**Kick-off: standard-size hobby servo**

We supply 1/10-scale radio-controlled cars and need our own steering servo: an ordinary positioning servo that goes into any car with a standard bay. It's a cheap product, and we plan on 100,000 a year. Processes and suppliers are open.

**Output**
- Stall torque 0.61 N m on 4.8 V (6.2 kg at 10 mm), and 0.2 N m held for long periods.
- 60 degrees in 0.14 s, unloaded, on 4.8 V.
- At least 170 degrees between end stops.
- No more than 2 degrees of free play at the horn.
- The steering link may pull sideways with 61 N at the middle of the spline.

**Fit**
- The bay opening is 41 by 21 mm. A central slot 10 mm wide at the output end lets the lead out.
- The servo hangs from four screws at 49.7 by 10 mm, in 4.5 mm holes for the usual grommets.
- At most 30 mm below the mounting face and 17 mm above it.
- The output axis lies about 10 mm from the middle of the bay, along its length.
- Existing horns fit a 25-tooth spline, 5.95 mm across. A thread-forming screw of 2.6 to 3 mm holds them.
- No more than 50 g.

**Electrical**
- The receiver gives 4.8 to 6.6 V, and we may draw 2 A at most at any voltage in that range.
- The command is a pulse of 1 to 2 ms every 20 ms.
- The three-core lead needs at least 110 mm outside the case. It ends in a JR-type plug for 0.64 mm pins at 2.54 mm.

**Environment**
- Dust and damp grass, but no immersion.

---

I start with what the output asks of the motor. 60 degrees in 0.14 s is 429 deg/s, or 71.5 rpm, and stall is 0.61 N m. A small brushed ferrite motor, 17 mm across and 16 long, stands upright in a 21 mm wide bay. Wound for 14,600 rpm behind its lead and bridge on 4.8 V, it would need 14,600 / 71.5 = 204 to 1, and any drag in the gears would make it too slow. I keep 204 to 1 and take a winding that is a tenth faster: 16,000 rpm, and still about 4.7 mN m, but at 1.87 A instead of 1.7. The gears must then pass 0.61 / (0.0047 × 204) = 64% of the torque, or 89% at each of four meshes.

**Getting 204 to 1 into a 41 by 21 opening**

The case is 40.2 by 20.4 mm. A wall of 1.1 and a gap of 0.3 on each side leave 17.6 mm for the output wheel. At module 0.5 that is 34 teeth, and a 10-tooth pinion gives 3.4 to 1. With three stages, the other two would have to share 60 to 1, about 7.7 each. Even at module 0.3, a 10-tooth pinion then needs a wheel of 77 teeth, 23 mm across, which is wider than the case. So there are four stages: 10:50, 9:36, 9:27 and 10:34.

Laid out in a row, the four centre distances add up to 9.0 + 9.2 + 9.2 + 11.0 = 38.4 mm, before the radii of motor and output wheel. That doesn't fit either. I fold the train over two fixed pins. The first and third gears share a centre pin at x = −0.8; the second turns on an end pin at x = −10.0. That pin stands almost over the motor shaft at −9.8, so it can't start at the deck. A moulded hood covers the motor pinion and carries the pin, and the second gear becomes a bell that drops over the hood. The output lies at x = 10.2.

**The last mesh decides the material**

At stall the output teeth carry 0.61 N m / 8.5 mm = 72 N on a face of 5.9 mm. Spread over face and module that is 72 / (5.9 × 0.5) = 24 MPa; with tooth form and root notch I estimate 84 MPa. Plain nylon won't take that once damp. Glass-filled PA6 holds about 110 MPa damp. Metal gears would survive more abuse, but they cost too much for a cheap servo. The three slow gears are therefore PA6-GF30. The first gear is fast and lightly loaded, so it is acetal, which hardly swells with moisture. The motor comes with its brass pinion on.

Supply voltage matters here. Unlimited, 6.6 V would drive 2.78 A through the stalled motor instead of 1.87 A, and raise the roots from 84 to 125 MPa. The board therefore reads the motor current on a shunt and chops at 1.87 A on any supply, which also keeps the draw under 2 A. If the gears run better than I need and pass 72%, the output reaches 0.69 N m and the roots 95 MPa. A stronger motor has no place in this train.

The pins are hardened dowels of 1.5 mm, pressed into the deck and its hood. The last mesh pushes the centre pin with 71.8 / cos 20° = 76 N, about 6 mm above its seat. Held only in the deck it would lean 0.12 mm there; a socket in the roof cuts that to between a quarter and a half, as the short seat gives. Both pins get one.

**Carrying the horn**

The link's 61 N acts at z = 40.25 (z from the servo's floor). The output gear runs in two equal bushings, centred at z = 36.2 under the roof's collar and at 25.2 on a boss of the deck. The upper one takes 61 × 15.05 / 11.0 = 83 N, and the last mesh can add 26 N. 110 N on 6.0 × 1.85 mm is 10 MPa, at a rubbing speed of about 25 mm/s. Together that is 0.25 MPa m/s, where dry acetal lasts at about 0.1. Grease helps, and load and speed don't peak together, but wear has to be tested; if it's too fast, the upper bushing becomes a ball bearing. Play on the journals is 0.05 mm.

A 13 mm potentiometer sits under the deck on the output axis. Measuring at the output keeps the backlash of the earlier meshes out of the reading and gives the angle at switch-on. Its flatted shaft enters a slot in the gear, where four tapered ribs take up the play. The shaft floats by 0.1 mm, so the bushings carry the load. Its 220-degree track outlasts the stops at ±95 degrees. There, a lug on the gear meets ribs under the roof: 0.61 N m at 5.8 mm is 105 N on 2.8 × 2.1 mm, or 18 MPa.

**Three shells**

Two half-shells split lengthwise would be fewer parts, but the split would run through every bearing and pin seat, which must be round. I stack three mouldings instead. The middle case has a deck with gears above it and motor and potentiometer below; the top case closes the gears and the bottom cover closes the board. Four 2 × 28 mm screws from below clamp all three and form their threads in the top case, with 6.7 mm of reach past the seam.

The mounting flanges belong to the top case, since the more heavily loaded bushing sits there. The side load tips the servo with 61 × 13.25 N mm. If the output end took it all, each hole there would see 81 N, 4.75 mm from the wall. On half a flange, 9.2 × 2.4 mm, that is 44 MPa; against 110 damp, this leaves a factor of 2.5 for the notch at the wall.

At 100,000 a year, case, gears, bushings and strain relief are all injection moulded. The case walls are mostly 1.0 to 1.6 mm, with half a degree of draft or more on most faces. In each compound gear both toothings and the bore's core lie in one mould half, so a shift between the halves can't throw them out of centre. Three pin gates keep the gears round. Gears, bushings and seats need moulds that hold about 0.015 mm, and I accept that tool cost. The label is die-cut film. Motor, potentiometer, pins, screws and plug are bought.

**Wiring and assembly**

One 1.0 mm FR4 board lies across the bottom of the middle case, with 2.1 mm of room below it for parts, which aren't in the model yet. The motor's tabs solder straight into it, and three thin wires run to the potentiometer in a fold long enough for the board to lie beside the case during assembly. The lead leaves low in the output end through a soft strain relief.

The pins go in first, while the bare deck can be backed up. Then come the wired potentiometer, with its screw and glue, the glued motor, and the board with its lead. From above follow the first gear, second gear, output gear with its bushing, and third gear. The potentiometer is centred before the output gear goes on, so that the lug points to the near end wall. After greasing, the top case goes on with its bushing, then the cover, the screws and the label. Four screws reopen the servo for new gears; the motor is glued and stays.

**Check against the brief**

- Stall of 0.61 N m: needs gears that pass 64%; to be tested.
- 60 degrees in 0.14 s: 16,000 / 204 gives 471 deg/s before gear drag, or 0.127 s. Drag and the run-up from rest may take 0.013 s together; the run-up must be worked out from the rotor's inertia, and the whole tested. If they take more, little is left to give: to keep the stall torque, the current limit must rise in step with the winding's speed, and 2 A allows at most another 2 / 1.87 = 1.07 times. Beyond that it takes another motor, with a lighter rotor.
- Lasting 0.2 N m: about 0.61 A, or 0.8 W in a 2.1 ohm winding; temperature to be tested.
- Travel: 190 degrees, met.
- Free play: I estimate 1.5 degrees from teeth, pins and journals; to be tested.
- Side load of 61 N: met by calculation at the flanges; wear of the bushings is open.
- Bay: 40.2 by 20.4 mm in 41 by 21, met. The strain relief is 7.2 mm wide and uses the lead slot.
- Mounting holes: at 49.7 by 10 mm, met; draft narrows them from 4.5 to 4.4 mm.
- Height: 27.0 mm below the mounting face and 15.1 above, met.
- Output axis at 10.2 mm, with a 25-tooth spline of 5.95 mm: met. The 2.2 mm screw pilot suits a 2.6 mm screw; a 3 mm one wants about 2.5 and may split the shaft, so the pilot must be settled by trials with both.
- Mass: 43 g, of which the motor is 18; met.
- Current: the limit of 1.87 A needs the controller's program, which is still to be written. Only 0.13 A is left to 2 A, so the limit is trimmed on each board. That and the pulse response are to be tested.
- Lead: about 130 mm outside the case, with the plug asked for; met.
- Dust and damp: stepped lips at both seams, but no seals; to be tested. If damp gets in, the board needs a coating and the output shaft a seal.
- Cost: not costed.

The trade-offs are mine. The last mesh is the weakest place: at room temperature it bears a stall, but not endless stalls or a hard crash. Warm nylon is weaker; whether it still holds 95 MPa must be worked out before release, and if not, the last two gears become metal. There is no fuse or thermal cut-out, and a lasting stall at 7.5 W would overheat the motor. So before the winding gets too hot, the controller's unwritten program must cut the current to the 0.61 A that the lasting 0.2 N m takes, and a watchdog must switch the motor off if the program hangs. The servo can't be released without both. How long a full stall may last is to be tested; a failed bridge can still burn the motor out, so a thermal cut-out has to be added at the motor.

design.py (build123d, millimetres) builds the pieces and their assembly, and ends with product, the parts list, where each made piece names the folder of its shop programs. Its other words: bodies: what moves as one, the first standing still; joins: how the copies of a body hold; joints: a tree, each at 0 in the pose drawn; stops: copies that meet at the end of a range; couples: gears, screws, belts and cables; cables: drawn only; order: each copy with the way it comes from, and how far; show: about six seconds of the product at work; part_of: the larger machine; yearly: how many are made in a year; spec: the ratings, loads, sizes and flows of such a product; drives: what moves each axis; tools: tool points with their payload.

FILE: design.py
"""Standard-size hobby servo: a brushed motor turns a 25-tooth spline through four nylon spur stages."""

from math import acos, atan, cos, degrees, hypot, pi, radians, sin, sqrt, tan

from build123d import *


# ---- Case
case_l, case_w, corner_r = 40.2, 20.4, 1.0
lower_seam, upper_seam = 4.2, 23.0
edge_r, small_r, blend_r = 0.3, 0.5, 0.2
draft, steep_draft = 0.5, 5
wall = 1.1
lead_in, small_lead_in = 0.3, 0.15
gap, glue_play, pilot_play = 0.1, 0.12, 0.02  # room in loose fits, in glued seats and in locating seats
lip_h, lip_play, lip_taper = 0.8, 0.1, 15  # stepped lips at both seams

# ---- Bottom cover
cover_l, cover_w, cover_draft = 40.0, 20.2, 1
step_h, step_x, step_y, step_r = 1.5, 15.7, 5.7, 2.0  # the corners step up for the screw heads
cover_floor, cover_lip, cover_lip_h, ledge_w, head_sink = 1.1, 0.4, 0.5, 1.0, 0.2

# ---- Middle case
band_z, band_step, band_bevel = 21.0, 0.15, 0.5
bay_l, bay_w = 37.6, 17.7  # the room inside, at the lower seam
deck_under, deck_top, deck_lip, deck_rib = 21.2, 22.4, 0.8, 1.0
pocket_z, pocket_end_x, motor_pad_w, motor_pad_d = 13.0, -4.0, 3.0, 8.0  # the motor's pocket and its seat
board_peg_x, board_peg_y, board_peg_d = 0.0, 8.15, 1.0  # two pegs that locate the board
board_ribs, board_rib_t = ((board_peg_x, 1.5), (13.0, 1.1)), 1.4  # each pair's x and how far it stands out

# ---- Top case
shoulder_low, shoulder_high, shoulder_knee_x = 33.1, 35.9, -2.5
shoulder_end_x, shoulder_end_z = 18.3, 34.4
roof_z, roof_w, roof_end_x = 36.8, 17.9, 19.3
nose_x, nose_angle = -19.4, 57  # the roof's sloping end, from its foot on the shoulder
channel_z, channel_end_x = 36.3, 0.8  # the channel across the roof, between label platform and collar
cross_rib_w, cross_rib_z = 1.1, 36.6
cap_x, cap_d, cap_z = -1.4, 4.9, 37.7  # the cap over the centre pin
moat_d, moat_z = 7.2, 36.1
platform_x, platform_l, platform_w, platform_z = -11.4, 11.3, 17.4, 37.5
label_l, label_w, label_t, label_r = 10.5, 16.5, 0.1, 0.3
collar_foot_d, collar_top_d, collar_z, collar_bore = 13.1, 11.4, 38.2, 6.3
vestige_x, vestige_w, vestige_h, vestige_t = 0.3, 0.8, 2.7, 0.1  # the trimmed gate
roof_wall, ceiling_z, socket_boss_d = 1.2, 35.2, 4.0
gear_relief_d = 18.2  # walls and bosses are eased round the output wheel

# ---- Mounting flanges: standard servo bay, 49.7 x 10
flange_l, flange_w, flange_r, flange_edge_r = 56.8, 18.4, 0.5, 0.2
flange_z, flange_t = 27.0, 2.4
mount_pitch_x, mount_pitch_y, mount_d = 49.7, 10.0, 4.5
gusset_l, gusset_t, gusset_root, gusset_nose, gusset_r = 3.4, 1.1, 1.4, 0.7, 1.0

# ---- Screws
screw_x, screw_y = 17.8, 7.9
screw_d, screw_pitch, screw_l, screw_head_d, screw_head_h = 2.0, 0.63, 28.0, 3.5, 1.3
screw_dome_r, cross_l, cross_w, cross_depth = 0.8, 2.0, 0.5, 0.9
screw_clear, screw_pilot, screw_boss_r, pilot_end_z = 2.2, 1.7, 2.0, 32.0
pot_screw_l, pot_screw_head_d, pot_screw_off, pot_screw_angle = 5.0, 6.0, 8.4, 206
pot_clamp, tip_room = 0.05, 0.6  # the potentiometer stands proud of its screw's boss; room under the screw's tip

# ---- Gear train: module, pinion teeth, wheel teeth, centre distance, pinion's profile shift, tip diameters, backlash
stages = [
    (0.3, 10, 50, 9.0, 0.5, 3.8, 15.3, 0.09),  # motor to gear 1
    (0.4, 9, 36, 9.2, 0.55, 4.65, 15.3, 0.08),  # gear 1 to gear 2
    (0.5, 9, 27, 9.2, 0.45, 5.8, 14.5, 0.06),  # gear 2 to gear 3
    (0.5, 10, 34, 11.0, 0.25, 6.25, 17.6, 0.05),  # gear 3 to output
]
pressure_angle = 20
tip_clearance = 0.3  # in modules
output_x = 10.2
centre_x = output_x - stages[3][3]
end_x = centre_x - stages[2][3]
motor_x = centre_x - stages[0][3]
pin_d, pin_bore, pin_press = 1.5, 1.54, 0.015  # the gears' bores are moulded to size; the pins are tight in the deck
centre_pin_z, centre_pin_l, end_pin_z, end_pin_l = 20.8, 16.0, 26.6, 10.0
pin_boss_d, end_float, wheel_gap, web_r = 3.4, 0.2, 0.3, 0.5
pinion_z, pinion_h, pinion_bore = 22.2, 2.2, 1.49
gear1_z, gear1_face, gear2_face, output_face, gear3_face = 22.7, 1.0, 1.7, 5.9, 2.6
thrust_hub_d = 2.6  # on top of gear 1
bell_d, bell_bore, bell_wall = 9.4, 7.2, 1.4  # gear 2 is a bell over the hood
hood_d, hood_z, hood_room_d, hood_room_z, hood_boss_z = 6.6, 25.9, 4.3, 24.9, 28.6
gear1_room_d = stages[0][6] + 4 * gap
gear1_h = gear1_face + gear2_face + 2 * wheel_gap
gear2_z, gear3_z = gear1_z + gear1_face + wheel_gap, gear1_z + gear1_h
gear3_h = output_face + wheel_gap + gear3_face
gear2_h, bell_h = gear3_z + gear3_h - gear2_z, gear3_z + output_face - gear2_z
bell_depth = bell_h - bell_wall

# ---- Output gear: 25-tooth servo spline, nominally 6 across
spline_teeth, spline_d, spline_root_d, spline_l, spline_top = 25, 5.95, 5.45, 3.7, 42.1
spline_root_angle, spline_mouth_angle = 2.5, 12  # of each groove
horn_pilot_d, horn_pilot_depth = 2.2, 8.0  # for a thread-forming horn screw
journal_d, journal_bore = 5.95, 6.02  # the bushings' press closes their bore to 6.0
output_z, output_wheel_z = 24.2, gear3_z
lower_hub_d, upper_hub_d, rim_bore, web_t = 11.0, 7.0, 12.6, 2.0
deck_boss_d, deck_boss_z = 7.0, 26.5
lug_w, lug_reach, lug_h, stop_t, stop_start, travel = 2.4, 7.2, 2.4, 1.6, 4.4, 95
buttress_l, buttress_t, buttress_places = 1.8, 1.0, (5.6, 7.6)  # ribs behind each stop
bushing_d, bushing_h, bushing_press = 8.4, 2.0, 0.03

# ---- Motor
motor_d, motor_l, motor_boss_d, motor_boss_h, motor_shaft_d = 17.0, 16.0, 5.0, 1.2, 1.5
motor_edge_r, motor_hole_d, motor_hole_off, peg_d, peg_h, shaft_play = 0.8, 1.6, 5.5, 1.4, 1.0, 0.04
end_cap_t = 1.5  # the nylon end cap keeps the can off the board
tab_w, tab_t, tab_l, tab_sunk, tab_off = 1.5, 0.3, 1.7, 1.0, 6.0
motor_face_z = lower_seam + motor_l

# ---- Potentiometer
pot_d, pot_h, pot_bush_d, pot_bush_h, pot_ring_h = 13.0, 5.0, 5.0, 0.8, 2.5
pot_shaft_d, pot_shaft_sunk, pot_flats, pot_flats_l = 3.5, 4.0, 2.0, 4.4
pot_float = 0.1  # the shaft's side play is twice the journals', so that these bear the load
pot_slot_w, pot_slot_depth = 2.1, 4.5  # in the output gear
crush_r, pot_rib_l, pot_rib_pitch, pot_crush = 0.3, 3.5, 1.8, 0.08  # the slot's tapered ribs, and their interference at its end
pot_key_off, pot_key_l, pot_key_w, pot_key_h = 5.2, 1.2, 2.0, 1.2
pot_lug_y, pot_lug_pitch, pot_lug_w, pot_lug_l = 4.2, 2.5, 1.2, 2.2

# ---- Board
board_x0, board_x1, board_w, board_t, board_play, board_corner = -17.8, 17.2, 17.0, 1.0, 0.3, 1.0
board_motor_hole, board_notch_w, tab_hole, lead_hole, pot_hole = 5.4, 1.1, 1.8, 0.8, 0.7
lead_pad_x, lead_pad_pitch, pot_pad_y = 11.6, 2.2, 6.6

# ---- Lead, strain relief and JR plug (three sockets at 2.54 for 0.64 square pins)
wire_d, pot_wire_d = 1.2, 0.8
pot_loop_y, pot_loop_r = -4.7, 2.45  # the potentiometer's wires fold back here
notch_w, notch_h = 5.6, 3.0
lead_slot_h, relief_squeeze = 1.0, 0.4  # the slot grips the lead, and the cover squeezes the neck
relief_rim, relief_rim_t, relief_nose, relief_tip_w = 0.8, 1.0, 3.5, 5.2
plug_l, plug_w, plug_t, plug_pitch, plug_pin = 14.0, 7.9, 2.7, 2.54, 0.64
plug_back_l, plug_bevel, plug_window_x, plug_window_l = 4.6, 0.6, 9.3, 2.2
plug_window_depth, plug_latch_l, plug_slit, plug_mouth, plug_front = 0.4, 3.0, 0.3, 1.3, 0.8
contact_w, contact_l, contact_box_l = 1.6, 11.5, 5.5
plug_x, plug_y, plug_heading, plug_roll = -22.6, -25.9, -59, 43

screw_places = [(sx * screw_x, sy * screw_y) for sx in (-1, 1) for sy in (-1, 1)]
pot_screw_place = (output_x + pot_screw_off * cos(radians(pot_screw_angle)), pot_screw_off * sin(radians(pot_screw_angle)))
board_pegs = [(board_peg_x, side * board_peg_y) for side in (-1, 1)]
lead_z = lower_seam + notch_h / 2
wall_in_x = bay_l / 2
wall_out_x = case_l / 2 - band_step - (band_z - band_bevel - lower_seam) * tan(radians(draft))
ratios = [wheel / pinion for _, pinion, wheel, *_ in stages]
ON_FLOOR = (Align.CENTER, Align.CENTER, Align.MIN)


# ---- Features that several pieces share

def block(length, width, radius, z0, z1, at=(0, 0), taper=draft, mode=Mode.ADD):
    """A rounded block that has its size at z0 and narrows toward z1."""
    sections = []
    for z, inset in ((z0, 0), (z1, abs(z1 - z0) * tan(radians(taper)))):
        with BuildSketch(Plane.XY.shift_origin((*at, 0)).offset(z)) as outline:
            RectangleRounded(length - 2 * inset, width - 2 * inset, radius - inset)
        sections.append(outline.sketch)
    loft(sections, ruled=True, mode=mode)


def post(d, z0, z1, at=(0, 0), taper=draft, mouth=0.0, tip=0.0, mode=Mode.ADD):
    """A round boss or bore, d across at z0 and narrowing toward z1; mouth flares it at z0, tip chamfers it at z1."""
    way, r0 = (1 if z1 > z0 else -1), d / 2
    r1 = r0 - abs(z1 - z0) * tan(radians(taper))
    start = [(r0 + mouth, z0), (r0, z0 + way * mouth)] if mouth else [(r0, z0)]
    end = [(r1, z1 - way * tip), (r1 - tip, z1)] if tip else [(r1, z1)]
    with BuildSketch(Plane((*at, 0), x_dir=(0, 1, 0), z_dir=(1, 0, 0))) as half:
        Polygon(*[(0, z0), *start, *end, (0, z1)][::way], align=None)
    revolve(half.sketch, Axis((*at, 0), (0, 0, 1)), mode=mode)


def bore(d, z0, z1, at=(0, 0), taper=0.0, mouth=0.0):
    post(d, z0, z1, at, taper, mouth, mode=Mode.SUBTRACT)


def side_profile(points, width, mode=Mode.ADD):
    """An outline in x and z, carried across the case."""
    with BuildSketch(Plane.XZ) as outline:
        Polygon(*points, align=None)
    extrude(outline.sketch, amount=width / 2, both=True, mode=mode)


def corner_blocks(x, y, radius, z0, z1, taper=draft, mode=Mode.SUBTRACT):
    """Four blocks that reach in from the corners of the case as far as x and y."""
    size = 8
    for sx in (-1, 1):
        for sy in (-1, 1):
            block(size, size, radius, z0, z1, (sx * (x + size / 2), sy * (y + size / 2)), taper, mode)


def screw_bosses(z0, z1, more=0.0, taper=draft):
    """Keeps the corners round the case screws out of a room."""
    r = screw_boss_r + more
    corner_blocks(screw_x - r, screw_y - r, r, z0, z1, taper)


def polar(r, angle):
    return (r * cos(angle), r * sin(angle))


def involute(angle):
    return tan(angle) - angle


def wheel_shift(stage):
    """The profile shift with which a wheel meets its pinion at the stage's centre distance."""
    module, pinion, wheel, distance, shift, *_ = stage
    alpha = radians(pressure_angle)
    working = acos(module * (pinion + wheel) / 2 * cos(alpha) / distance)
    return (involute(working) - involute(alpha)) * (pinion + wheel) / (2 * tan(alpha)) - shift


def pinion_tip(stage):
    return stage[5] / 2


def wheel_tip(stage):
    return stage[6] / 2


def toothing(stage, teeth, shift, tip, mate_tip, z, first_tooth):
    """An involute outline at height z, each root one full round between its flanks; first_tooth is the angle of one tooth."""
    module, _, _, distance, *_, backlash = stage
    alpha, pitch = radians(pressure_angle), 2 * pi / teeth
    base, root = module * teeth / 2 * cos(alpha), distance - mate_tip - tip_clearance * module
    thickness = module * (pi / 2 + 2 * shift * tan(alpha)) - backlash / 2

    def half_angle(r):
        return thickness / (module * teeth) + involute(alpha) - involute(acos(min(1, base / r)))

    root_r = 0
    for _ in range(10):
        root_r = base * (pitch / 2 - half_angle(root + root_r))
    start = hypot(base, sqrt(max((root + root_r) ** 2 - base ** 2, root_r ** 2)) - root_r)
    flank = [(r, half_angle(r)) for r in (start + (tip - start) * (k / 4) ** 1.5 for k in range(5))]
    foot_half = flank[0][1]
    with BuildSketch(Plane.XY.offset(z)) as outline:
        with BuildLine():
            for k in range(teeth):
                a = radians(first_tooth) + k * pitch
                Spline([polar(r, a - half) for r, half in flank])
                ThreePointArc(polar(tip, a - flank[-1][1]), polar(tip, a), polar(tip, a + flank[-1][1]))
                Spline([polar(r, a + half) for r, half in flank[::-1]])
                ThreePointArc(polar(start, a + foot_half), polar(root, a + pitch / 2), polar(start, a + pitch - foot_half))
        make_face()
    return outline.sketch


def pinion_teeth(stage, z, toward):
    """A stage's pinion, with a tooth toward its wheel."""
    _, teeth, _, _, shift, *_ = stage
    return toothing(stage, teeth, shift, pinion_tip(stage), wheel_tip(stage), z, toward)


def wheel_teeth(stage, z, toward):
    """A stage's wheel, with a gap toward its pinion."""
    _, _, teeth, *_ = stage
    return toothing(stage, teeth, wheel_shift(stage), wheel_tip(stage), pinion_tip(stage), z, toward + 180 / teeth)


def pin_hole(z0, z1):
    """A gear's running bore, led in from both ends."""
    middle = (z0 + z1) / 2
    bore(pin_bore, z0, middle, mouth=small_lead_in)
    bore(pin_bore, z1, middle, mouth=small_lead_in)


def bushing_seat(z, at=(0, 0)):
    """The round seat into which a bushing is pressed from below, up to a shoulder."""
    bore(bushing_d - bushing_press, z, z + bushing_h, at, mouth=small_lead_in)


def rings(builder, z):
    """The full circles among a piece's edges at height z."""
    return builder.edges().filter_by(lambda e: e.is_closed and abs(e.center().Z - z) < gap / 10)


# ---- Case

def shoulder_line(inset):
    """The top case from the side: the shoulder climbs toward the output, and its far end is bevelled."""
    end, past = case_l / 2, 1
    climb = (shoulder_high - shoulder_low) / (end + shoulder_knee_x)
    fall = (shoulder_high - shoulder_end_z) / (end - shoulder_end_x)
    return [(-end - past, upper_seam), (end + past, upper_seam), (end + past - inset / 2, shoulder_end_z - past * fall - inset),
            (shoulder_end_x - inset / 2, shoulder_high - inset), (shoulder_knee_x, shoulder_high - inset), (-end - past, shoulder_low - past * climb - inset)]


def nose_at(z, inset=0.0):
    """The point of the roof's sloping end at height z."""
    return (nose_x + (z - shoulder_low) / tan(radians(nose_angle)) + inset / sin(radians(nose_angle)), z)


def roof_block():
    """The narrower upper storey of the top case, with its sloping nose."""
    foot = shoulder_low - edge_r
    with BuildPart() as roof:
        block(case_l, roof_w, small_r, foot, roof_z, (roof_end_x - case_l / 2, 0), taper=1)
        side_profile([nose_at(foot), (case_l, foot), (case_l, roof_z), nose_at(roof_z)], case_w, Mode.INTERSECT)
        upward = roof.faces().filter_by(lambda f: f.normal_at().Z > 0.3)
        fillet([e for f in upward for e in f.edges() if e.center().Z > shoulder_low], edge_r)
    return roof.part


def gusset():
    """The rounded rib on the flange at +x, and the blend of that flange into the wall."""
    top, root, nose = flange_z + flange_t, case_l / 2 - edge_r, case_l / 2 + gusset_l
    face = case_l / 2 - (flange_t + edge_r) * tan(radians(draft))
    with BuildPart() as rib:
        with BuildSketch(Plane.XZ) as outline:
            Polygon((root, top), (nose, top), (nose - small_r, top + gusset_nose), (root, top + gusset_root), align=None)
            fillet(outline.vertices().sort_by(Axis.X)[-2], gusset_r)
        extrude(amount=gusset_t / 2, both=True)
        fillet(rib.edges().filter_by(lambda e: e.center().Z > top + gap and e.center().X > case_l / 2 and abs(e.center().Y) > gap), blend_r)
        with BuildSketch(Plane.XZ):
            with Locations((face + edge_r, top)):
                Rectangle(2 * edge_r, edge_r, align=(Align.MAX, Align.MIN))
            with Locations((face + edge_r, top + edge_r)):
                Circle(edge_r, mode=Mode.SUBTRACT)
        extrude(amount=flange_w / 2 - edge_r, both=True)
    return rib.part


def gear_room():
    """The room inside the top case, less its bosses and stops."""
    low = shoulder_low - 2 * roof_wall
    with BuildPart() as stops:
        for side in (-1, 1):
            with Locations(Location((output_x, 0, output_wheel_z + output_face + wheel_gap), (0, 0, side * travel))):
                with Locations((stop_start, side * (lug_w + stop_t) / 2, 0)):
                    Box(case_w / 2, stop_t, output_face, align=(Align.MIN, Align.CENTER, Align.MIN))
                with Locations([(r, side * (lug_w / 2 + stop_t + buttress_l / 2), 0) for r in buttress_places]):
                    Box(buttress_t, buttress_l, output_face, align=ON_FLOOR)
    with BuildPart() as loft_room:
        block(case_l, roof_w - 2 * roof_wall, small_r, low, ceiling_z, (roof_end_x - wall - case_l / 2, 0), taper=1)
        side_profile([(wall + gap - case_l / 2, low), (case_l, low), (case_l, ceiling_z), nose_at(ceiling_z, roof_wall), nose_at(low + roof_wall, roof_wall)], case_w, Mode.INTERSECT)
    with BuildPart() as room:
        block(case_l - 2 * wall, case_w - 2 * wall, small_r, upper_seam, roof_z)
        side_profile(shoulder_line(roof_wall), case_w, Mode.INTERSECT)
        add(loft_room.part)
        block(platform_l - 3 * roof_wall, platform_w - 2 * roof_wall, small_r, ceiling_z, platform_z - roof_wall, (platform_x + small_r, 0), steep_draft)
        screw_bosses(roof_z, upper_seam, more=gap)
        post(gear_relief_d, upper_seam, output_wheel_z + output_face + end_float + wheel_gap, (output_x, 0))
        post(socket_boss_d, roof_z, gear3_z + gear3_h + end_float, (centre_x, 0), steep_draft, mode=Mode.SUBTRACT)
        post(pin_boss_d, roof_z, gear2_z + gear2_h + end_float, (end_x, 0), taper=1, mode=Mode.SUBTRACT)
        add(stops.part, mode=Mode.SUBTRACT)
    return room.part


def make_top_case():
    roof, rib, room = roof_block(), gusset(), gear_room()
    flange_top, channel_start = flange_z + flange_t, platform_x + platform_l / 2 - gap
    with BuildPart() as top:
        # Walls, widest at the underside of the flanges, and the sloping shoulder
        block(case_l, case_w, corner_r, flange_z, roof_z)
        side_profile(shoulder_line(0), 2 * case_w, Mode.INTERSECT)
        rim = [e for f in top.faces() if f.normal_at().Z > 0.3 for e in f.edges()]
        fillet([e for e in rim if rim.count(e) == 1], edge_r)
        block(case_l, case_w, corner_r, flange_z, upper_seam)
        fillet(top.edges().group_by(Axis.Z)[0], small_lead_in)
        add(roof)
        fillet(top.edges(Select.NEW).filter_by(lambda e: e.length > roof_w / 2 and abs(e.center().Y) > roof_w / 2 - edge_r), blend_r)
        # Channel across the roof, with the rib and the cap over the centre pin
        block(channel_end_x - channel_start, 2 * case_w, small_r, roof_z, channel_z, ((channel_end_x + channel_start) / 2, 0), steep_draft, Mode.SUBTRACT)
        bore(moat_d, roof_z, moat_z, (cap_x, 0), steep_draft)
        block(cross_rib_w, roof_w - edge_r, edge_r, moat_z, cross_rib_z, (cap_x, 0), steep_draft)
        post(cap_d, moat_z, cap_z, (cap_x, 0), taper=2)
        fillet(top.edges().group_by(Axis.Z)[-1], edge_r)
        # Label platform and output collar
        block(platform_l, platform_w, small_r, channel_z, platform_z, (platform_x, 0), taper=2)
        fillet(top.edges(Select.LAST).group_by(Axis.Z)[-1], blend_r)
        with Locations((output_x, 0, roof_z)):
            Cone(collar_foot_d / 2, collar_top_d / 2, collar_z - roof_z, align=ON_FLOOR)
        fillet(rings(top, collar_z) + rings(top, roof_z), edge_r)
        # Flanges with their gussets and mounting holes
        block(flange_l, flange_w, flange_r, flange_z, flange_top, taper=1)
        fillet([e for e in top.edges().filter_by_position(Axis.Z, flange_top - gap, flange_top + gap) if abs(e.center().X) > case_l / 2 + corner_r], flange_edge_r)
        with PolarLocations(0, 2):
            add(rib)
        for x in (-mount_pitch_x / 2, mount_pitch_x / 2):
            for y in (-mount_pitch_y / 2, mount_pitch_y / 2):
                bore(mount_d, flange_top, flange_z, (x, y), taper=1)
        fillet(rings(top, flange_top), blend_r)
        with Locations((vestige_x, -case_w / 2, flange_z)):
            Box(vestige_w, 2 * vestige_t, vestige_h, align=ON_FLOOR)
        # Inside: gear room, the bushing's seat, the sockets that slip over the pins, and the pilots of the case screws
        add(room, mode=Mode.SUBTRACT)
        bushing_seat(ceiling_z, (output_x, 0))
        bore(collar_bore, ceiling_z, collar_z, (output_x, 0))
        for x, pin_top in ((centre_x, centre_pin_z + centre_pin_l), (end_x, end_pin_z + end_pin_l)):
            bore(pin_d + pilot_play, gear3_z + gear3_h + end_float, pin_top + end_float, (x, 0), mouth=lead_in)
        for place in screw_places:
            bore(screw_pilot + gap, upper_seam, pilot_end_z, place, draft, lead_in)
    return top.part


def motor_bay():
    """The room under the deck, less the motor's pocket, the potentiometer's ring, the bosses and the ribs."""
    pocket_d = motor_d + glue_play + 2 * (motor_face_z - pocket_z) * tan(radians(draft))
    pot_room = pot_d + 2 * gap
    with BuildPart() as room:
        block(bay_l, bay_w, small_r, lower_seam, deck_under)
        block(case_l, case_l, small_r, deck_under, pocket_z, (pocket_end_x - case_l / 2, 0), mode=Mode.SUBTRACT)
        post(pocket_d + 2 * wall, deck_under, pocket_z, (motor_x, 0), mode=Mode.SUBTRACT)
        post(pocket_d, pocket_z, deck_under, (motor_x, 0), mouth=gap / 2)
        post(motor_pad_d, deck_under, motor_face_z, (motor_x, 0), steep_draft, mode=Mode.SUBTRACT)
        for size in ((pocket_d + wall, motor_pad_w), (motor_pad_w, pocket_d + wall)):
            block(*size, edge_r, deck_under, motor_face_z, (motor_x, 0), steep_draft, Mode.SUBTRACT)
        post(socket_boss_d, deck_under, motor_face_z, (centre_x, 0), steep_draft, mode=Mode.SUBTRACT)
        post(peg_d, motor_face_z, motor_face_z - peg_h, (motor_x, motor_hole_off), taper=0, tip=lead_in, mode=Mode.SUBTRACT)
        screw_bosses(deck_under, lower_seam, more=gap)
        post(pot_room + 2 * deck_rib, deck_under, deck_under - pot_ring_h, (output_x, 0), taper=1, mode=Mode.SUBTRACT)
        post(2 * (screw_boss_r + 2 * gap), deck_under, deck_under - pot_h + pot_clamp, pot_screw_place, mode=Mode.SUBTRACT)
        post(pot_room, deck_under - pot_h, deck_under, (output_x, 0))
        for x, out in board_ribs:
            for side in (-1, 1):
                block(board_rib_t, 2 * out, edge_r, deck_under, lower_seam, (x, side * bay_w / 2), mode=Mode.SUBTRACT)
    return room.part


def deck_lips():
    """The lip that locates the top case, open at the corner bosses."""
    length, width = case_l - 2 * (wall + lip_play), case_w - 2 * (wall + lip_play)
    with BuildPart() as lips:
        block(length, width, small_r, upper_seam, upper_seam + lip_h, taper=lip_taper)
        block(length - 2 * deck_lip, width - 2 * deck_lip, small_r, upper_seam, upper_seam + lip_h, taper=0, mode=Mode.SUBTRACT)
        screw_bosses(upper_seam, upper_seam + lip_h, more=gap, taper=0)
    return lips.part


def deck_recess():
    """The sunk deck on which the gears lie, less the corner bosses."""
    rim = wall + lip_play + deck_lip
    with BuildPart() as recess:
        block(case_l - 2 * rim, case_w - 2 * rim, small_r, deck_top, upper_seam, taper=0)
        screw_bosses(deck_top, upper_seam, more=gap, taper=0)
    return recess.part


def pinion_hood():
    """The hood over the motor pinion: it carries the end pin, and is open toward gear 1."""
    with BuildPart() as hood:
        post(hood_d, deck_top, hood_z, (end_x, 0), taper=2, tip=lead_in)
        post(pin_boss_d, hood_z, hood_boss_z, (end_x, 0), taper=1)
        bore(gear1_room_d, hood_boss_z, deck_top, (centre_x, 0), draft)
    return hood.part


def output_boss():
    """The boss on which the output gear runs: its shoulder carries the lower bushing, and is cut back round gear 1."""
    with BuildPart() as boss:
        post(deck_boss_d, deck_top, output_z, (output_x, 0), taper=1)
        bore(gear1_room_d, output_z, deck_top, (centre_x, 0), draft)
        post(journal_d, output_z, deck_boss_z, (output_x, 0), taper=0, tip=lead_in)
    return boss.part


def seam_lip(play):
    """The cover's lip between the corner bosses; with play, the rebate that takes it."""
    top, ends = lower_seam + cover_lip_h + play, 2 * (gap - play)
    with BuildPart() as lip:
        block(bay_l + 2 * (cover_lip + play), bay_w + 2 * (cover_lip + play), small_r, lower_seam, top, taper=steep_draft)
        block(bay_l - 4 * play, bay_w - 4 * play, small_r, lower_seam, top, taper=0, mode=Mode.SUBTRACT)
        screw_bosses(lower_seam, top, more=ends, taper=0)
        for x, _ in board_ribs:
            block(board_rib_t + 2 * ends, 2 * case_w, gap, lower_seam, top, (x, 0), taper=0, mode=Mode.SUBTRACT)
        block(2 * wall + 2 * cover_lip, notch_w + 2 * (relief_rim + ends), gap, lower_seam, top, (wall_in_x, 0), taper=0, mode=Mode.SUBTRACT)
    return lip.part


def make_middle_case():
    room, lips, recess, hood, boss, rebate = motor_bay(), deck_lips(), deck_recess(), pinion_hood(), output_boss(), seam_lip(lip_play)
    hole_mouth = screw_clear + 2 * (upper_seam - pocket_z) * tan(radians(draft))
    with BuildPart() as middle:
        # Walls and the band under the upper seam
        block(case_l, case_w, corner_r, band_z, upper_seam)
        fillet(middle.edges().group_by(Axis.Z)[-1], small_lead_in)
        block(case_l, case_w, corner_r, band_z, band_z - band_bevel, taper=degrees(atan(band_step / band_bevel)))
        block(case_l - 2 * band_step, case_w - 2 * band_step, corner_r - band_step, band_z - band_bevel, lower_seam)
        # Gear deck: lip, hood, thrust pad of gear 1, and the ribbed boss on which the output gear runs
        add(recess, mode=Mode.SUBTRACT)
        add(lips)
        add(hood)
        post(socket_boss_d, deck_top, gear1_z, (centre_x, 0), steep_draft)
        block(deck_rib, case_w - 2 * wall, edge_r, deck_top, upper_seam, (output_x, 0), steep_draft)
        add(boss)
        # Under the deck: seats of the motor and the potentiometer
        add(room, mode=Mode.SUBTRACT)
        bore(motor_boss_d + pilot_play, motor_face_z, motor_face_z + motor_boss_h + gap, (motor_x, 0), mouth=lead_in)
        bore(hood_room_d, motor_face_z, hood_room_z, (motor_x, 0), draft)
        bore(pot_bush_d + pilot_play, deck_under, deck_under + pot_bush_h + gap, (output_x, 0), mouth=small_lead_in)
        bore(pot_shaft_d + 4 * gap, deck_under, deck_boss_z, (output_x, 0), draft)
        block(pot_key_l + 4 * gap, pot_key_w + pilot_play, gap, deck_under, deck_top, (output_x + pot_key_off, 0), taper=0, mode=Mode.SUBTRACT)
        bore(screw_pilot, deck_under - pot_h + pot_clamp, deck_under - pot_h + pot_screw_l + tip_room, pot_screw_place, mouth=small_lead_in)
        # Press seats of the gear pins, and the pegs that locate the board
        bore(pin_d - pin_press, gear1_z, centre_pin_z, (centre_x, 0), mouth=small_lead_in)
        bore(pin_d - pin_press, hood_boss_z, end_pin_z, (end_x, 0), mouth=small_lead_in)
        for place in board_pegs:
            post(board_peg_d, lower_seam, lower_seam - board_t - lead_in, place, taper=0, tip=lead_in)
        # Holes for the case screws, cored from both ends; rebate for the cover's lip; notch for the strain relief
        for place in screw_places:
            bore(hole_mouth, lower_seam, pocket_z, place, draft)
            bore(hole_mouth, upper_seam, pocket_z, place, draft)
        add(rebate, mode=Mode.SUBTRACT)
        block(4 * wall, notch_w, gap, lower_seam, lower_seam + notch_h, (wall_in_x, 0), taper=0, mode=Mode.SUBTRACT)
    return middle.part


def make_bottom_cover():
    lip, ledge_z = seam_lip(0), lower_seam - board_t - 2 * gap
    with BuildPart() as room:
        block(bay_l, bay_w, small_r, lower_seam, cover_floor, taper=cover_draft)
        corner_blocks(step_x - ledge_w, step_y - ledge_w, step_r + ledge_w, cover_floor, ledge_z, cover_draft)
        screw_bosses(ledge_z, lower_seam, taper=cover_draft)
    with BuildPart() as cover:
        # Shell with its stepped corners
        block(cover_l, cover_w, corner_r, lower_seam, 0, taper=cover_draft)
        corner_blocks(step_x, step_y, step_r, 0, step_h, steep_draft)
        risers = cover.edges().filter_by_position(Axis.Z, step_h / 2 - gap, step_h / 2 + gap)
        fillet([e for e in risers if abs(e.center().X) > cover_l / 2 - edge_r or abs(e.center().Y) > cover_w / 2 - edge_r], small_r)
        fillet(cover.edges().group_by(Axis.Z)[0], edge_r)
        # Room with the ledges that back the board, lip and screw holes
        add(room.part, mode=Mode.SUBTRACT)
        add(lip)
        for place in screw_places:
            bore(screw_head_d + 2 * gap, step_h, step_h + head_sink, place)
            bore(screw_clear, step_h + head_sink, lower_seam, place, mouth=gap)
    return cover.part


def make_label():
    with BuildPart() as label:
        with BuildSketch():
            RectangleRounded(label_l, label_w, label_r)
        extrude(amount=label_t)
    return label.part


# ---- Gear train

def make_motor_pinion():
    with BuildPart() as pinion:
        extrude(pinion_teeth(stages[0], 0, 0), amount=pinion_h)
        bore(pinion_bore, 0, pinion_h, mouth=gap)
    return pinion.part


def make_first_gear():
    with BuildPart() as gear:
        extrude(wheel_teeth(stages[0], 0, 180), amount=gear1_face)
        extrude(pinion_teeth(stages[1], gear1_face, 180), amount=wheel_gap + gear2_face)
        post(thrust_hub_d, gear1_h - wheel_gap, gear1_h, taper=steep_draft)
        pin_hole(0, gear1_h)
    return gear.part


def make_second_gear():
    hub_z = hood_boss_z - gear2_z
    with BuildPart() as gear:
        extrude(wheel_teeth(stages[1], 0, 0), amount=gear2_face)
        post(bell_d, gear2_face, bell_h, taper=1)
        bore(bell_bore, 0, bell_depth, taper=1, mouth=lead_in)
        post(pin_boss_d, bell_depth, hub_z, taper=2)
        fillet([e for z in (gear2_face, bell_depth, bell_h) for e in rings(gear, z)], web_r)
        extrude(pinion_teeth(stages[2], bell_h, 0), amount=gear2_h - bell_h)
        pin_hole(hub_z, gear2_h)
    return gear.part


def make_third_gear():
    with BuildPart() as gear:
        extrude(pinion_teeth(stages[3], 0, 0), amount=gear3_h - gear3_face)
        extrude(wheel_teeth(stages[2], gear3_h - gear3_face, 180), amount=gear3_face)
        pin_hole(0, gear3_h)
    return gear.part


def make_output_gear():
    wheel, top = output_wheel_z - output_z, spline_top - output_z
    web, rim = wheel + web_t, wheel + output_face
    shoulder, seat = ceiling_z - end_float - output_z, deck_boss_z + gap - output_z
    slot_end = seat + pot_slot_depth
    root, mouth = radians(spline_root_angle / 2), radians(spline_mouth_angle / 2)
    with BuildPart() as gear:
        # Wheel, cored from above, between its two hubs
        extrude(wheel_teeth(stages[3], wheel, 180), amount=output_face)
        bore(rim_bore, rim, web, taper=2)
        post(lower_hub_d, wheel, 0, taper=2)
        post(upper_hub_d, web, shoulder, taper=1)
        fillet(rings(gear, wheel) + rings(gear, web), web_r)
        # Stop lug
        with Locations((0, 0, web)):
            Box(lug_reach, lug_w, rim + lug_h - web, align=(Align.MIN, Align.CENTER, Align.MIN))
        # Journal, spline and the pilot for the horn screw
        post(journal_d, shoulder, top, taper=0, tip=lead_in)
        with BuildSketch(Plane.XY.offset(top - spline_l)):
            with PolarLocations(0, spline_teeth):
                Polygon(polar(spline_root_d / 2, -root), polar((spline_d + gap) / 2, -mouth),
                        polar((spline_d + gap) / 2, mouth), polar(spline_root_d / 2, root), align=None)
        extrude(amount=spline_l, mode=Mode.SUBTRACT)
        bore(horn_pilot_d, top, top - horn_pilot_depth, taper=draft, mouth=lead_in)
        # Underside: the lower bushing's seat, room for the deck's boss, and the slot whose tapered ribs grip the potentiometer's flats
        bushing_seat(0)
        bore(collar_bore, 0, seat)
        with BuildSketch(Plane.XY.offset(seat)):
            Circle(pot_shaft_d / 2 + gap)
            Rectangle(2 * pot_shaft_d, pot_slot_w, mode=Mode.INTERSECT)
        extrude(amount=pot_slot_depth, mode=Mode.SUBTRACT)
        for x in (-pot_rib_pitch / 2, pot_rib_pitch / 2):
            for side in (-1, 1):
                post(2 * crush_r, slot_end, slot_end - pot_rib_l, (x, side * ((pot_flats - pot_crush) / 2 + crush_r)), taper=1)
    return gear.part


def make_bushing():
    """One is pressed into the roof and carries the output shaft; one into the output gear, and runs on the deck's boss.

    Each lies captive between the floor of its seat and the shoulder of its journal.
    """
    with BuildPart() as bushing:
        post(bushing_d, 0, bushing_h, taper=0, tip=lead_in)
        bore(journal_bore, 0, bushing_h, mouth=small_lead_in)
    return bushing.part


def make_pin(length):
    with BuildPart() as pin:
        Cylinder(pin_d / 2, length, align=ON_FLOOR)
        chamfer(pin.edges().filter_by(GeomType.CIRCLE), small_lead_in)
    return pin.part


# ---- Motor, potentiometer and board

def make_motor():
    """The can; its front face is at z = 0."""
    with BuildPart() as motor:
        post(motor_d, end_cap_t - motor_l, 0, taper=0)
        fillet(motor.edges().group_by(Axis.Z)[-1], motor_edge_r)
        post(motor_boss_d, 0, motor_boss_h, taper=0, tip=lead_in)
        for side in (-1, 1):
            bore(motor_hole_d, 0, -peg_h - lead_in, (0, side * motor_hole_off))
        bore(motor_shaft_d + shaft_play, motor_boss_h, -motor_l)
    return motor.part


def make_motor_end_cap():
    """The insulating rear end of the motor, which holds its tabs; its outer face is at z = 0."""
    with BuildPart() as cap:
        post(motor_d, end_cap_t, 0, taper=0, tip=lead_in)
        post(motor_boss_d, 0, -motor_boss_h, taper=0, tip=lead_in)
        bore(motor_shaft_d + shaft_play, end_cap_t, 0)
        with Locations([(0, side * tab_off, 0) for side in (-1, 1)]):
            Box(tab_w, tab_t, tab_sunk, align=ON_FLOOR, mode=Mode.SUBTRACT)
    return cap.part


def make_motor_tab():
    with BuildPart() as tab:
        with Locations((0, 0, -tab_l)):
            Box(tab_w, tab_t, tab_l + tab_sunk, align=ON_FLOOR)
    return tab.part


def make_motor_shaft():
    with BuildPart() as shaft:
        post(motor_shaft_d, -motor_l, pinion_z + pinion_h - motor_face_z, taper=0, tip=small_lead_in)
    return shaft.part


def make_potentiometer():
    """The body; the face that bears on the deck is at z = 0."""
    with BuildPart() as pot:
        post(pot_d, -pot_h, 0, taper=0, tip=lead_in)
        post(pot_bush_d, 0, pot_bush_h, taper=0, tip=small_lead_in)
        with Locations((pot_key_off, 0, 0)):
            Box(pot_key_l, pot_key_w, pot_key_h, align=ON_FLOOR)
        chamfer(pot.edges().group_by(Axis.Z)[-1], lead_in)
        with Locations([(k * pot_lug_pitch, pot_lug_y, -pot_h - pot_lug_l) for k in (-1, 0, 1)]):
            Box(pot_lug_w, tab_t, pot_lug_l, align=ON_FLOOR)
        bore(pot_shaft_d + pot_float, pot_bush_h, -pot_shaft_sunk)
    return pot.part


def make_potentiometer_shaft():
    flats_z = deck_boss_z - deck_under - wheel_gap
    with BuildPart() as shaft:
        post(pot_shaft_d, -pot_shaft_sunk, flats_z + pot_flats_l, taper=0)
        with Locations([(0, side * pot_flats, flats_z) for side in (-1, 1)]):
            Box(2 * pot_shaft_d, pot_flats, pot_flats_l, align=ON_FLOOR, mode=Mode.SUBTRACT)
        chamfer(shaft.edges().group_by(Axis.Z)[-1], lead_in)
    return shaft.part


tab_pads = [(motor_x, side * tab_off) for side in (-1, 1)]
lead_pads = [(lead_pad_x, k * lead_pad_pitch) for k in (-1, 0, 1)]  # ground, supply, signal
pot_pads = [(output_x + k * pot_lug_pitch, pot_pad_y) for k in (-1, 0, 1)]  # 3.3 V, wiper, ground


def board_outline():
    """The board's corners, notched round the screw bosses and as far as the middle of each peg."""
    x, y = screw_x - screw_boss_r - board_play, screw_y - screw_boss_r - board_play
    ahead, behind = board_peg_x + board_notch_w / 2, board_peg_x - board_notch_w / 2
    half = [(board_x1, y), (x + board_corner, y), (x, y + board_corner), (x, board_w / 2),
            (ahead, board_w / 2), (ahead, board_peg_y), (behind, board_peg_y), (behind, board_w / 2),
            (-x, board_w / 2), (-x, y + board_corner), (-x - board_corner, y), (board_x0, y)]
    return half + [(px, -py) for px, py in half[::-1]]


def make_board():
    """The bare board, its parts side up; in the servo that side faces the bottom cover."""
    with BuildPart() as board:
        with BuildSketch():
            Polygon(*board_outline(), align=None)
            for d, places in ((board_motor_hole, [(motor_x, 0)]), (board_notch_w, board_pegs), (tab_hole, tab_pads), (lead_hole, lead_pads), (pot_hole, pot_pads)):
                with Locations([(x, -y) for x, y in places]):
                    Circle(d / 2, mode=Mode.SUBTRACT)
        extrude(amount=board_t)
    return board.part


def make_screw(length, head_d):
    """A thread-forming pan head screw with a cross recess; the shank points to -z."""
    with BuildPart() as screw:
        post(head_d, 0, screw_head_h, taper=0)
        fillet(screw.edges().group_by(Axis.Z)[-1], screw_dome_r)
        post(screw_d, 0, -length, taper=0, tip=lead_in)
        for size in ((cross_l, cross_w), (cross_w, cross_l)):
            block(*size, gap, screw_head_h, screw_head_h - cross_depth, taper=0, mode=Mode.SUBTRACT)
    return screw.part


# ---- Lead

def make_strain_relief():
    """Its underside is at z = 0, the inner face of the end wall at x = 0."""
    inner, outer = -lip_play, wall_out_x - wall_in_x + lip_play
    with BuildPart() as relief:
        with Locations((inner, 0, 0)):
            Box(outer - inner, notch_w, notch_h + relief_squeeze, align=(Align.MIN, Align.CENTER, Align.MIN))
        with Locations((inner - relief_rim_t / 2, 0, 0), (outer + relief_rim_t / 2, 0, 0)):
            Box(relief_rim_t, notch_w + 2 * relief_rim, notch_h + relief_rim, align=ON_FLOOR)
        with BuildSketch():
            x0, x1 = outer + relief_rim_t, outer + relief_nose
            Polygon((x0, -notch_w / 2), (x1, -relief_tip_w / 2), (x1, relief_tip_w / 2), (x0, notch_w / 2), align=None)
        extrude(amount=notch_h)
        with BuildSketch(Plane.YZ.offset(inner - relief_rim_t)):
            with Locations((0, notch_h / 2)):
                SlotOverall(3 * wire_d, lead_slot_h)
        extrude(amount=outer + relief_nose - inner + relief_rim_t, mode=Mode.SUBTRACT)
    return relief.part


def make_plug():
    """JR housing along x, its back at x = 0 and its latch windows toward +z."""
    with BuildPart() as plug:
        with BuildSketch(Plane.YZ):
            Rectangle(plug_w, plug_t)
        extrude(amount=plug_back_l)
        with BuildSketch(Plane.YZ.offset(plug_back_l)) as front:
            with Locations((0, gap / 2)):
                Rectangle(plug_w - gap, plug_t - gap)
            chamfer(front.vertices().group_by(Axis.Y)[0], plug_bevel)
        extrude(amount=plug_l - plug_back_l)
        with Locations((plug_window_x, 0, plug_t / 2)):
            Box(plug_window_l, plug_w, 2 * plug_window_depth, mode=Mode.SUBTRACT)
        # Each contact's room, mouth, window and latch
        with Locations([(0, k * plug_pitch, 0) for k in (-1, 0, 1)]):
            Box(plug_l - plug_front, contact_w, contact_w, align=(Align.MIN, Align.CENTER, Align.CENTER), mode=Mode.SUBTRACT)
            with Locations((plug_l, 0, 0)):
                Box(2 * plug_front, plug_mouth, plug_mouth, mode=Mode.SUBTRACT)
            with Locations((plug_window_x, 0, plug_t / 2)):
                Box(plug_window_l, contact_w, plug_t, mode=Mode.SUBTRACT)
            with Locations([(plug_window_x - (plug_window_l + plug_latch_l) / 2, side * (contact_w - plug_slit) / 2, plug_t / 2) for side in (-1, 1)]):
                Box(plug_latch_l, plug_slit, plug_t, mode=Mode.SUBTRACT)
    return plug.part


def make_contact():
    """A crimp socket along x, its mouth at x = 0."""
    with BuildPart() as contact:
        with BuildSketch(Plane.YZ):
            Rectangle(contact_w, contact_w)
            Rectangle(plug_pin, plug_pin, mode=Mode.SUBTRACT)
        extrude(amount=-contact_box_l)
        with BuildSketch(Plane.YZ.offset(-contact_box_l)):
            Circle((contact_w - gap) / 2)
        extrude(amount=contact_box_l - contact_l)
    return contact.part


plug_z = plug_w / 2 * sin(radians(plug_roll)) + plug_t / 2 * cos(radians(plug_roll))
plug_place = Location((plug_x, plug_y, plug_z)) * Rot(0, 0, plug_heading) * Rot(-plug_roll, 0, 0)

# The lead's middle core from the strain relief to the plug: x, y, z, heading, and the ribbon's lean from upright
lead_way = [
    (31, 8, 5.2, 80, 75),
    (31, 18, 4.0, 105, 45),
    (24, 28, 2.6, 150, 15),
    (8, 29, 1.9, 192, 0),
    (-8.7, 23.1, 1.9, 203, 0),
    (-16.8, 18.8, 1.9, 215, 0),
    (-24.3, 12.6, 1.9, 228, 0),
    (-30.5, 2.2, 1.9, 252, 0),
    (-31.6, -7.0, 1.9, 277, 5),
    (-28.3, -17.3, 2.7, 296, 25),
]


def lead_core(k):
    """One core of the lead, from its pad to its contact; k is -1 for black, 0 for red, 1 for white."""
    points = [((*lead_pads[k + 1], lower_seam), (0.8, 0, 0.6)),
              ((wall_in_x - relief_rim_t, k * wire_d, lead_z), (1, 0, 0)),
              ((wall_out_x + relief_nose, k * wire_d, lead_z), (1, 0, 0))]
    for x, y, z, heading, lean in lead_way:
        turn = Location((x, y, z)) * Rot(0, 0, heading) * Rot(lean, 0, 0)
        points.append(((turn * Pos(0, 0, -k * wire_d)).position, (*polar(1, radians(heading)), 0)))
    for x in (0, plug_l - plug_front - contact_l):
        points.append(((plug_place * Pos(x, k * plug_pitch, 0)).position, (*polar(1, radians(plug_heading)), 0)))
    return [["case", list(at), list(way)] for at, way in points]


def pot_wire(k):
    """From a lug of the potentiometer to its pad, in a fold that is long enough to lay the board beside the case."""
    x, top, r = pot_pads[k + 1][0], deck_under - pot_h - pot_lug_l, pot_loop_r
    down, out, back = [0, 0, -1], [0, -1, 0], [0, 1, 0]
    way = [(pot_lug_y, top, down), (pot_lug_y - r, top - r, out), (pot_loop_y, top - r, out), (pot_loop_y - r, top - 2 * r, down),
           (pot_loop_y, top - 3 * r, back), (pot_pad_y - r, lower_seam + r, back), (pot_pad_y, lower_seam, down)]
    return [["case", [x, y, z], heading] for y, z, heading in way]

if __name__ == "__main__":
    case_screw, contact, bushing, tab = make_screw(screw_l, screw_head_d), make_contact(), make_bushing(), make_motor_tab()
    assembly = Compound(children=[
        Location((0, 0, 0)) * make_middle_case(),  # Middle case-1
        Location((0, 0, 0)) * make_top_case(),  # Top case-1
        Location((0, 0, 0)) * make_bottom_cover(),  # Bottom cover-1
        Location((platform_x, 0, platform_z)) * make_label(),  # Label-1
        Location((output_x, 0, output_z)) * make_output_gear(),  # Output gear-1
        Location((output_x, 0, ceiling_z)) * bushing,  # Bushing-1
        Location((output_x, 0, output_z)) * bushing,  # Bushing-2
        Location((centre_x, 0, gear3_z)) * make_third_gear(),  # Third gear-1
        Location((end_x, 0, gear2_z)) * make_second_gear(),  # Second gear-1
        Location((centre_x, 0, gear1_z)) * make_first_gear(),  # First gear-1
        Location((motor_x, 0, pinion_z)) * make_motor_pinion(),  # Motor pinion-1
        Location((centre_x, 0, centre_pin_z)) * make_pin(centre_pin_l),  # Centre pin-1
        Location((end_x, 0, end_pin_z)) * make_pin(end_pin_l),  # End pin-1
        Location((motor_x, 0, motor_face_z)) * make_motor(),  # Motor-1
        Location((motor_x, 0, lower_seam)) * make_motor_end_cap(),  # Motor end cap-1
        *[Location((x, y, lower_seam)) * tab for x, y in tab_pads],  # Motor tab
        Location((motor_x, 0, motor_face_z)) * make_motor_shaft(),  # Motor shaft-1
        Location((output_x, 0, deck_under)) * make_potentiometer(),  # Potentiometer-1
        Location((output_x, 0, deck_under)) * make_potentiometer_shaft(),  # Potentiometer shaft-1
        Location((*pot_screw_place, deck_under - pot_h), (180, 0, 0)) * make_screw(pot_screw_l, pot_screw_head_d),  # Potentiometer screw-1
        Location((0, 0, lower_seam), (180, 0, 0)) * make_board(),  # Board-1
        Location((wall_in_x, 0, lower_seam)) * make_strain_relief(),  # Strain relief-1
        *[Location((x, y, step_h + head_sink), (180, 0, 0)) * case_screw for x, y in screw_places],  # Case screw
        plug_place * make_plug(),  # Plug-1
        *[plug_place * Location((plug_l - plug_front, k * plug_pitch, 0)) * contact for k in (-1, 0, 1)],  # Contact
    ])

UP, DOWN = [0, 0, 1], [0, 0, -1]
case_screws = [f"Case screw-{n}" for n in (1, 2, 3, 4)]
motor_parts = ["Motor-1", "Motor end cap-1", "Motor tab-1", "Motor tab-2", "Motor shaft-1", "Motor pinion-1"]
motor_name = "brushed DC motor 17 x 16, 4.8 to 6.6 V, 16200 rpm, 5.6 mN m and 2.24 A at stall on 4.8 V, nylon end cap, brass pinion of 10 teeth, module 0.3"
pot_name = "servo potentiometer 13 mm, 5k linear, 220 deg, floating shaft with two flats"
plug_name = "JR servo plug, 3 crimp contacts at 2.54 mm, 3 A"


def own_thread(length):
    return [{"male": True, "d": screw_d, "pitch": -screw_pitch, "from": [0, 0, 0], "to": [0, 0, -length]}]


def gear_hinge(name, x, z):
    return {"name": name, "type": "hinge", "on": "case", "moves": name, "at": [x, 0, z], "axis": UP}


product = {
    "name": "Standard hobby servo, 6 kg cm, nylon gears",
    "yearly": 100000,
    "part_of": "radio-controlled model car",
    "pieces": {
        "Top case": {"folder": "top_case", "material": "PA6-GF30", "finish": "#2c2b29 plastic"},
        "Middle case": {"folder": "middle_case", "material": "PA6-GF30", "finish": "#383838 plastic"},
        "Bottom cover": {"folder": "bottom_cover", "material": "PA6-GF30", "finish": "#2c2b29 plastic"},
        "Label": {"folder": "label", "material": "PET", "finish": "#d5dae2 plastic"},
        # The three slow gears are natural glass-filled nylon (110 MPa when damp). At 0.61 N m their roots bear 52 MPa, 84 with the notch;
        # at the board's current limit 0.69 N m gives 95. The fast first gear is acetal, which doesn't swell: 27 MPa, 48 with the notch
        "Output gear": {"folder": "output_gear", "material": "PA6-GF30", "finish": "#eeede6 plastic"},
        "Third gear": {"folder": "third_gear", "material": "PA6-GF30", "finish": "#eeede6 plastic"},
        "Second gear": {"folder": "second_gear", "material": "PA6-GF30", "finish": "#eeede6 plastic"},
        "First gear": {"folder": "first_gear", "material": "acetal (POM)", "finish": "#eeede6 plastic"},
        "Bushing": {"folder": "bushing", "material": "acetal (POM)", "finish": "white plastic"},
        "Strain relief": {"folder": "strain_relief", "material": "TPE", "finish": "black rubber"},
        "Board": {"folder": "board", "material": "FR4", "finish": "green plastic"},
        # Both pins are pressed into the deck, and a socket in the roof steadies their upper ends
        "Centre pin": {"bought": "hardened dowel pin 1.5 m6 x 16, steel, ISO 8734", "material": "steel", "finish": "steel"},
        "End pin": {"bought": "hardened dowel pin 1.5 m6 x 10, steel, ISO 8734", "material": "steel", "finish": "steel"},
        "Motor": {"bought": motor_name, "material": "steel", "finish": "zinc steel", "grams": 17.3},
        "Motor end cap": {"bought": motor_name, "material": "PA6", "finish": "white plastic", "grams": 0.4},
        "Motor tab": {"bought": motor_name, "material": "brass", "finish": "tin", "grams": 0.01},
        "Motor pinion": {"bought": motor_name, "material": "brass", "finish": "brass", "grams": 0.1},
        "Motor shaft": {"bought": motor_name, "material": "steel", "finish": "steel", "grams": 0.3},
        "Potentiometer": {"bought": pot_name, "material": "PBT-GF30", "finish": "#2f5d3a plastic", "grams": 1.6},
        "Potentiometer shaft": {"bought": pot_name, "material": "brass", "finish": "brass", "grams": 0.9},
        "Potentiometer screw": {"bought": "thread-forming screw for plastics 2 x 5, washer head 6, cross recess", "material": "steel", "finish": "zinc steel", "threads": own_thread(pot_screw_l)},
        "Case screw": {"bought": "thread-forming screw for plastics 2 x 28, pan head, cross recess", "material": "steel", "finish": "zinc steel", "threads": own_thread(screw_l)},
        "Plug": {"bought": plug_name, "material": "PA6", "finish": "#303030 plastic", "grams": 0.25},
        "Contact": {"bought": plug_name, "material": "phosphor bronze", "finish": "tin", "grams": 0.08},
    },
    "bodies": {
        "case": ["Middle case-1"],
        "output": ["Output gear-1", "Bushing-2", "Potentiometer shaft-1"],
        "third gear": ["Third gear-1"],
        "second gear": ["Second gear-1"],
        "first gear": ["First gear-1"],
        "rotor": ["Motor shaft-1", "Motor pinion-1"],
    },
    "joins": [
        ["Motor pinion-1", "Motor shaft-1", "press"],
        ["Potentiometer shaft-1", "Output gear-1", "press"],  # a light push onto crush ribs, which lets go by hand
        ["Bushing-1", "Top case-1", "press"],
        ["Bushing-2", "Output gear-1", "press"],
        ["Centre pin-1", "Middle case-1", "press"],
        ["End pin-1", "Middle case-1", "press"],
        ["Motor-1", "Middle case-1", "glue"],
        ["Potentiometer-1", "Middle case-1", "glue"],  # all round in its ring; the screw draws it onto the deck
        ["Board-1", "Motor tab-1", "solder"],
        ["Board-1", "Motor tab-2", "solder"],
        ["Label-1", "Top case-1", "glue"],
    ],
    "joints": [
        {**gear_hinge("output", output_x, ceiling_z), "range": [-travel, travel]},
        gear_hinge("third gear", centre_x, gear3_z + gear3_h / 2),
        gear_hinge("second gear", end_x, gear2_z + bell_h),
        gear_hinge("first gear", centre_x, gear1_z + gear1_h / 2),
        gear_hinge("rotor", motor_x, motor_face_z),
    ],
    "stops": [{"joint": "output", "at": side * travel, "between": ["Output gear-1", "Top case-1"]} for side in (-1, 1)],
    "couples": [
        {"follows": "third gear", "drive": "output", "ratio": -ratios[3], "between": ["Third gear-1", "Output gear-1"]},
        {"follows": "second gear", "drive": "third gear", "ratio": -ratios[2], "between": ["Second gear-1", "Third gear-1"]},
        {"follows": "first gear", "drive": "second gear", "ratio": -ratios[1], "between": ["First gear-1", "Second gear-1"]},
        {"follows": "rotor", "drive": "first gear", "ratio": -ratios[0], "between": ["Motor pinion-1", "First gear-1"]},
    ],
    # Behind lead and bridge the motor gives 4.7 mN m at the current limit, and 16000 rpm on 4.8 V; the gears are 204 to 1, and pass 64% of the torque or more.
    # The speed is before gear drag, which may take 9% of it
    "drives": [{"joint": "output", "by": ["Motor-1", "Motor shaft-1"], "rated": 0.2, "peak": 0.61, "speed": 471, "brake": False}],
    "tools": [{"on": "Output gear-1", "at": [output_x, 0, spline_top], "payload_kg": 6.2}],
    # Supply: 4.8 to 6.6 V from the receiver, 1.87 A at most, by the red and black cores (0.2 mm2) and the 3 A plug.
    # Logic: 3.3 V, 5 mA, from the board's regulator, for the microcontroller and the potentiometer.
    # Motor: H-bridge of two P and two N MOSFETs, 4 A and more, all rated for 2.5 V at the gate, each side interlocked by its wiring;
    # its two tabs are soldered into the board. A shunt of 40 milliohms feeds the microcontroller's comparator, which chops at 1.87 A,
    # so that the stall torque and the motor's heat don't rise with the supply.
    # Potentiometer: three wires of 31 mm to the board, its wiper to the microcontroller's converter.
    # Command: pulses of 1 to 2 ms at 50 Hz by the white core. There is no brake or stop button: the drive stops with its supply.
    # The microcontroller is programmed, and its centre and current limit trimmed, at the board's test pad. Its program is left out:
    # it cuts the current to 0.61 A before a stall overheats the winding, and a watchdog switches the motor off if it hangs
    "cables": [
        *[{"d": wire_d, "finish": finish, "through": lead_core(k)} for k, finish in ((-1, "black plastic"), (0, "#b3203c plastic"), (1, "white plastic"))],
        *[{"d": pot_wire_d, "finish": finish, "through": pot_wire(k)} for k, finish in ((-1, "red plastic"), (0, "yellow plastic"), (1, "blue plastic"))],
    ],
    "order": [
        {"put": ["Middle case-1"]},
        # Pins first, while the bare deck can be backed from below
        {"put": ["Centre pin-1", "End pin-1"], "from": UP, "travel": 12},
        # The potentiometer comes wired to the board, which lies beside the case until the motor is in
        {"put": ["Potentiometer-1", "Potentiometer shaft-1"], "from": DOWN, "travel": 32},
        {"put": ["Potentiometer screw-1"], "from": DOWN, "travel": 22},
        {"put": motor_parts, "from": DOWN, "travel": 26},
        # Strain relief, board and plug hang on the lead and come in together
        {"put": ["Strain relief-1"], "from": DOWN, "travel": 10},
        {"put": ["Board-1"], "from": DOWN, "travel": 10},
        {"put": ["Plug-1", "Contact-1", "Contact-2", "Contact-3"], "from": UP, "travel": 10},
        {"put": ["First gear-1"], "from": UP, "travel": 18},
        {"put": ["Second gear-1"], "from": UP, "travel": 18},
        {"group": "output gear", "steps": [{"put": ["Output gear-1"]}, {"put": ["Bushing-2"], "from": DOWN, "travel": 6}]},
        # The potentiometer is centred first, so that the lug points to the end wall
        {"put": ["@output gear"], "from": UP, "travel": 18},
        {"put": ["Third gear-1"], "from": UP, "travel": 18},
        # Teeth, pins and journals are greased here; the grease is no piece
        {"group": "lid", "steps": [{"put": ["Top case-1"]}, {"put": ["Bushing-1"], "from": DOWN, "travel": 18}]},
        {"put": ["@lid"], "from": UP, "travel": 24},
        {"put": ["Bottom cover-1"], "from": DOWN, "travel": 10},
        {"put": case_screws, "from": DOWN, "travel": 34},
        {"put": ["Label-1"], "from": UP, "travel": 10},
    ],
    "show": [
        {"move": {"output": 45}, "seconds": 0.8},
        {"move": {"output": -45}, "seconds": 1.2},
        {"move": {"output": 90}, "seconds": 1.4},
        {"move": {"output": -90}, "seconds": 1.6},
        {"move": {"output": 0}, "seconds": 1.0},
    ],
    "spec": {"grams": 43, "volts": 4.8, "watts": 9.0, "size": [None, None, spline_top],
             "loads": [{"joint": "output", "newton_metres": 0.61},
                       {"on": "Output gear-1", "newtons": 61, "way": [0, 1, 0], "at": [output_x, 0, spline_top - spline_l / 2]}]},
}
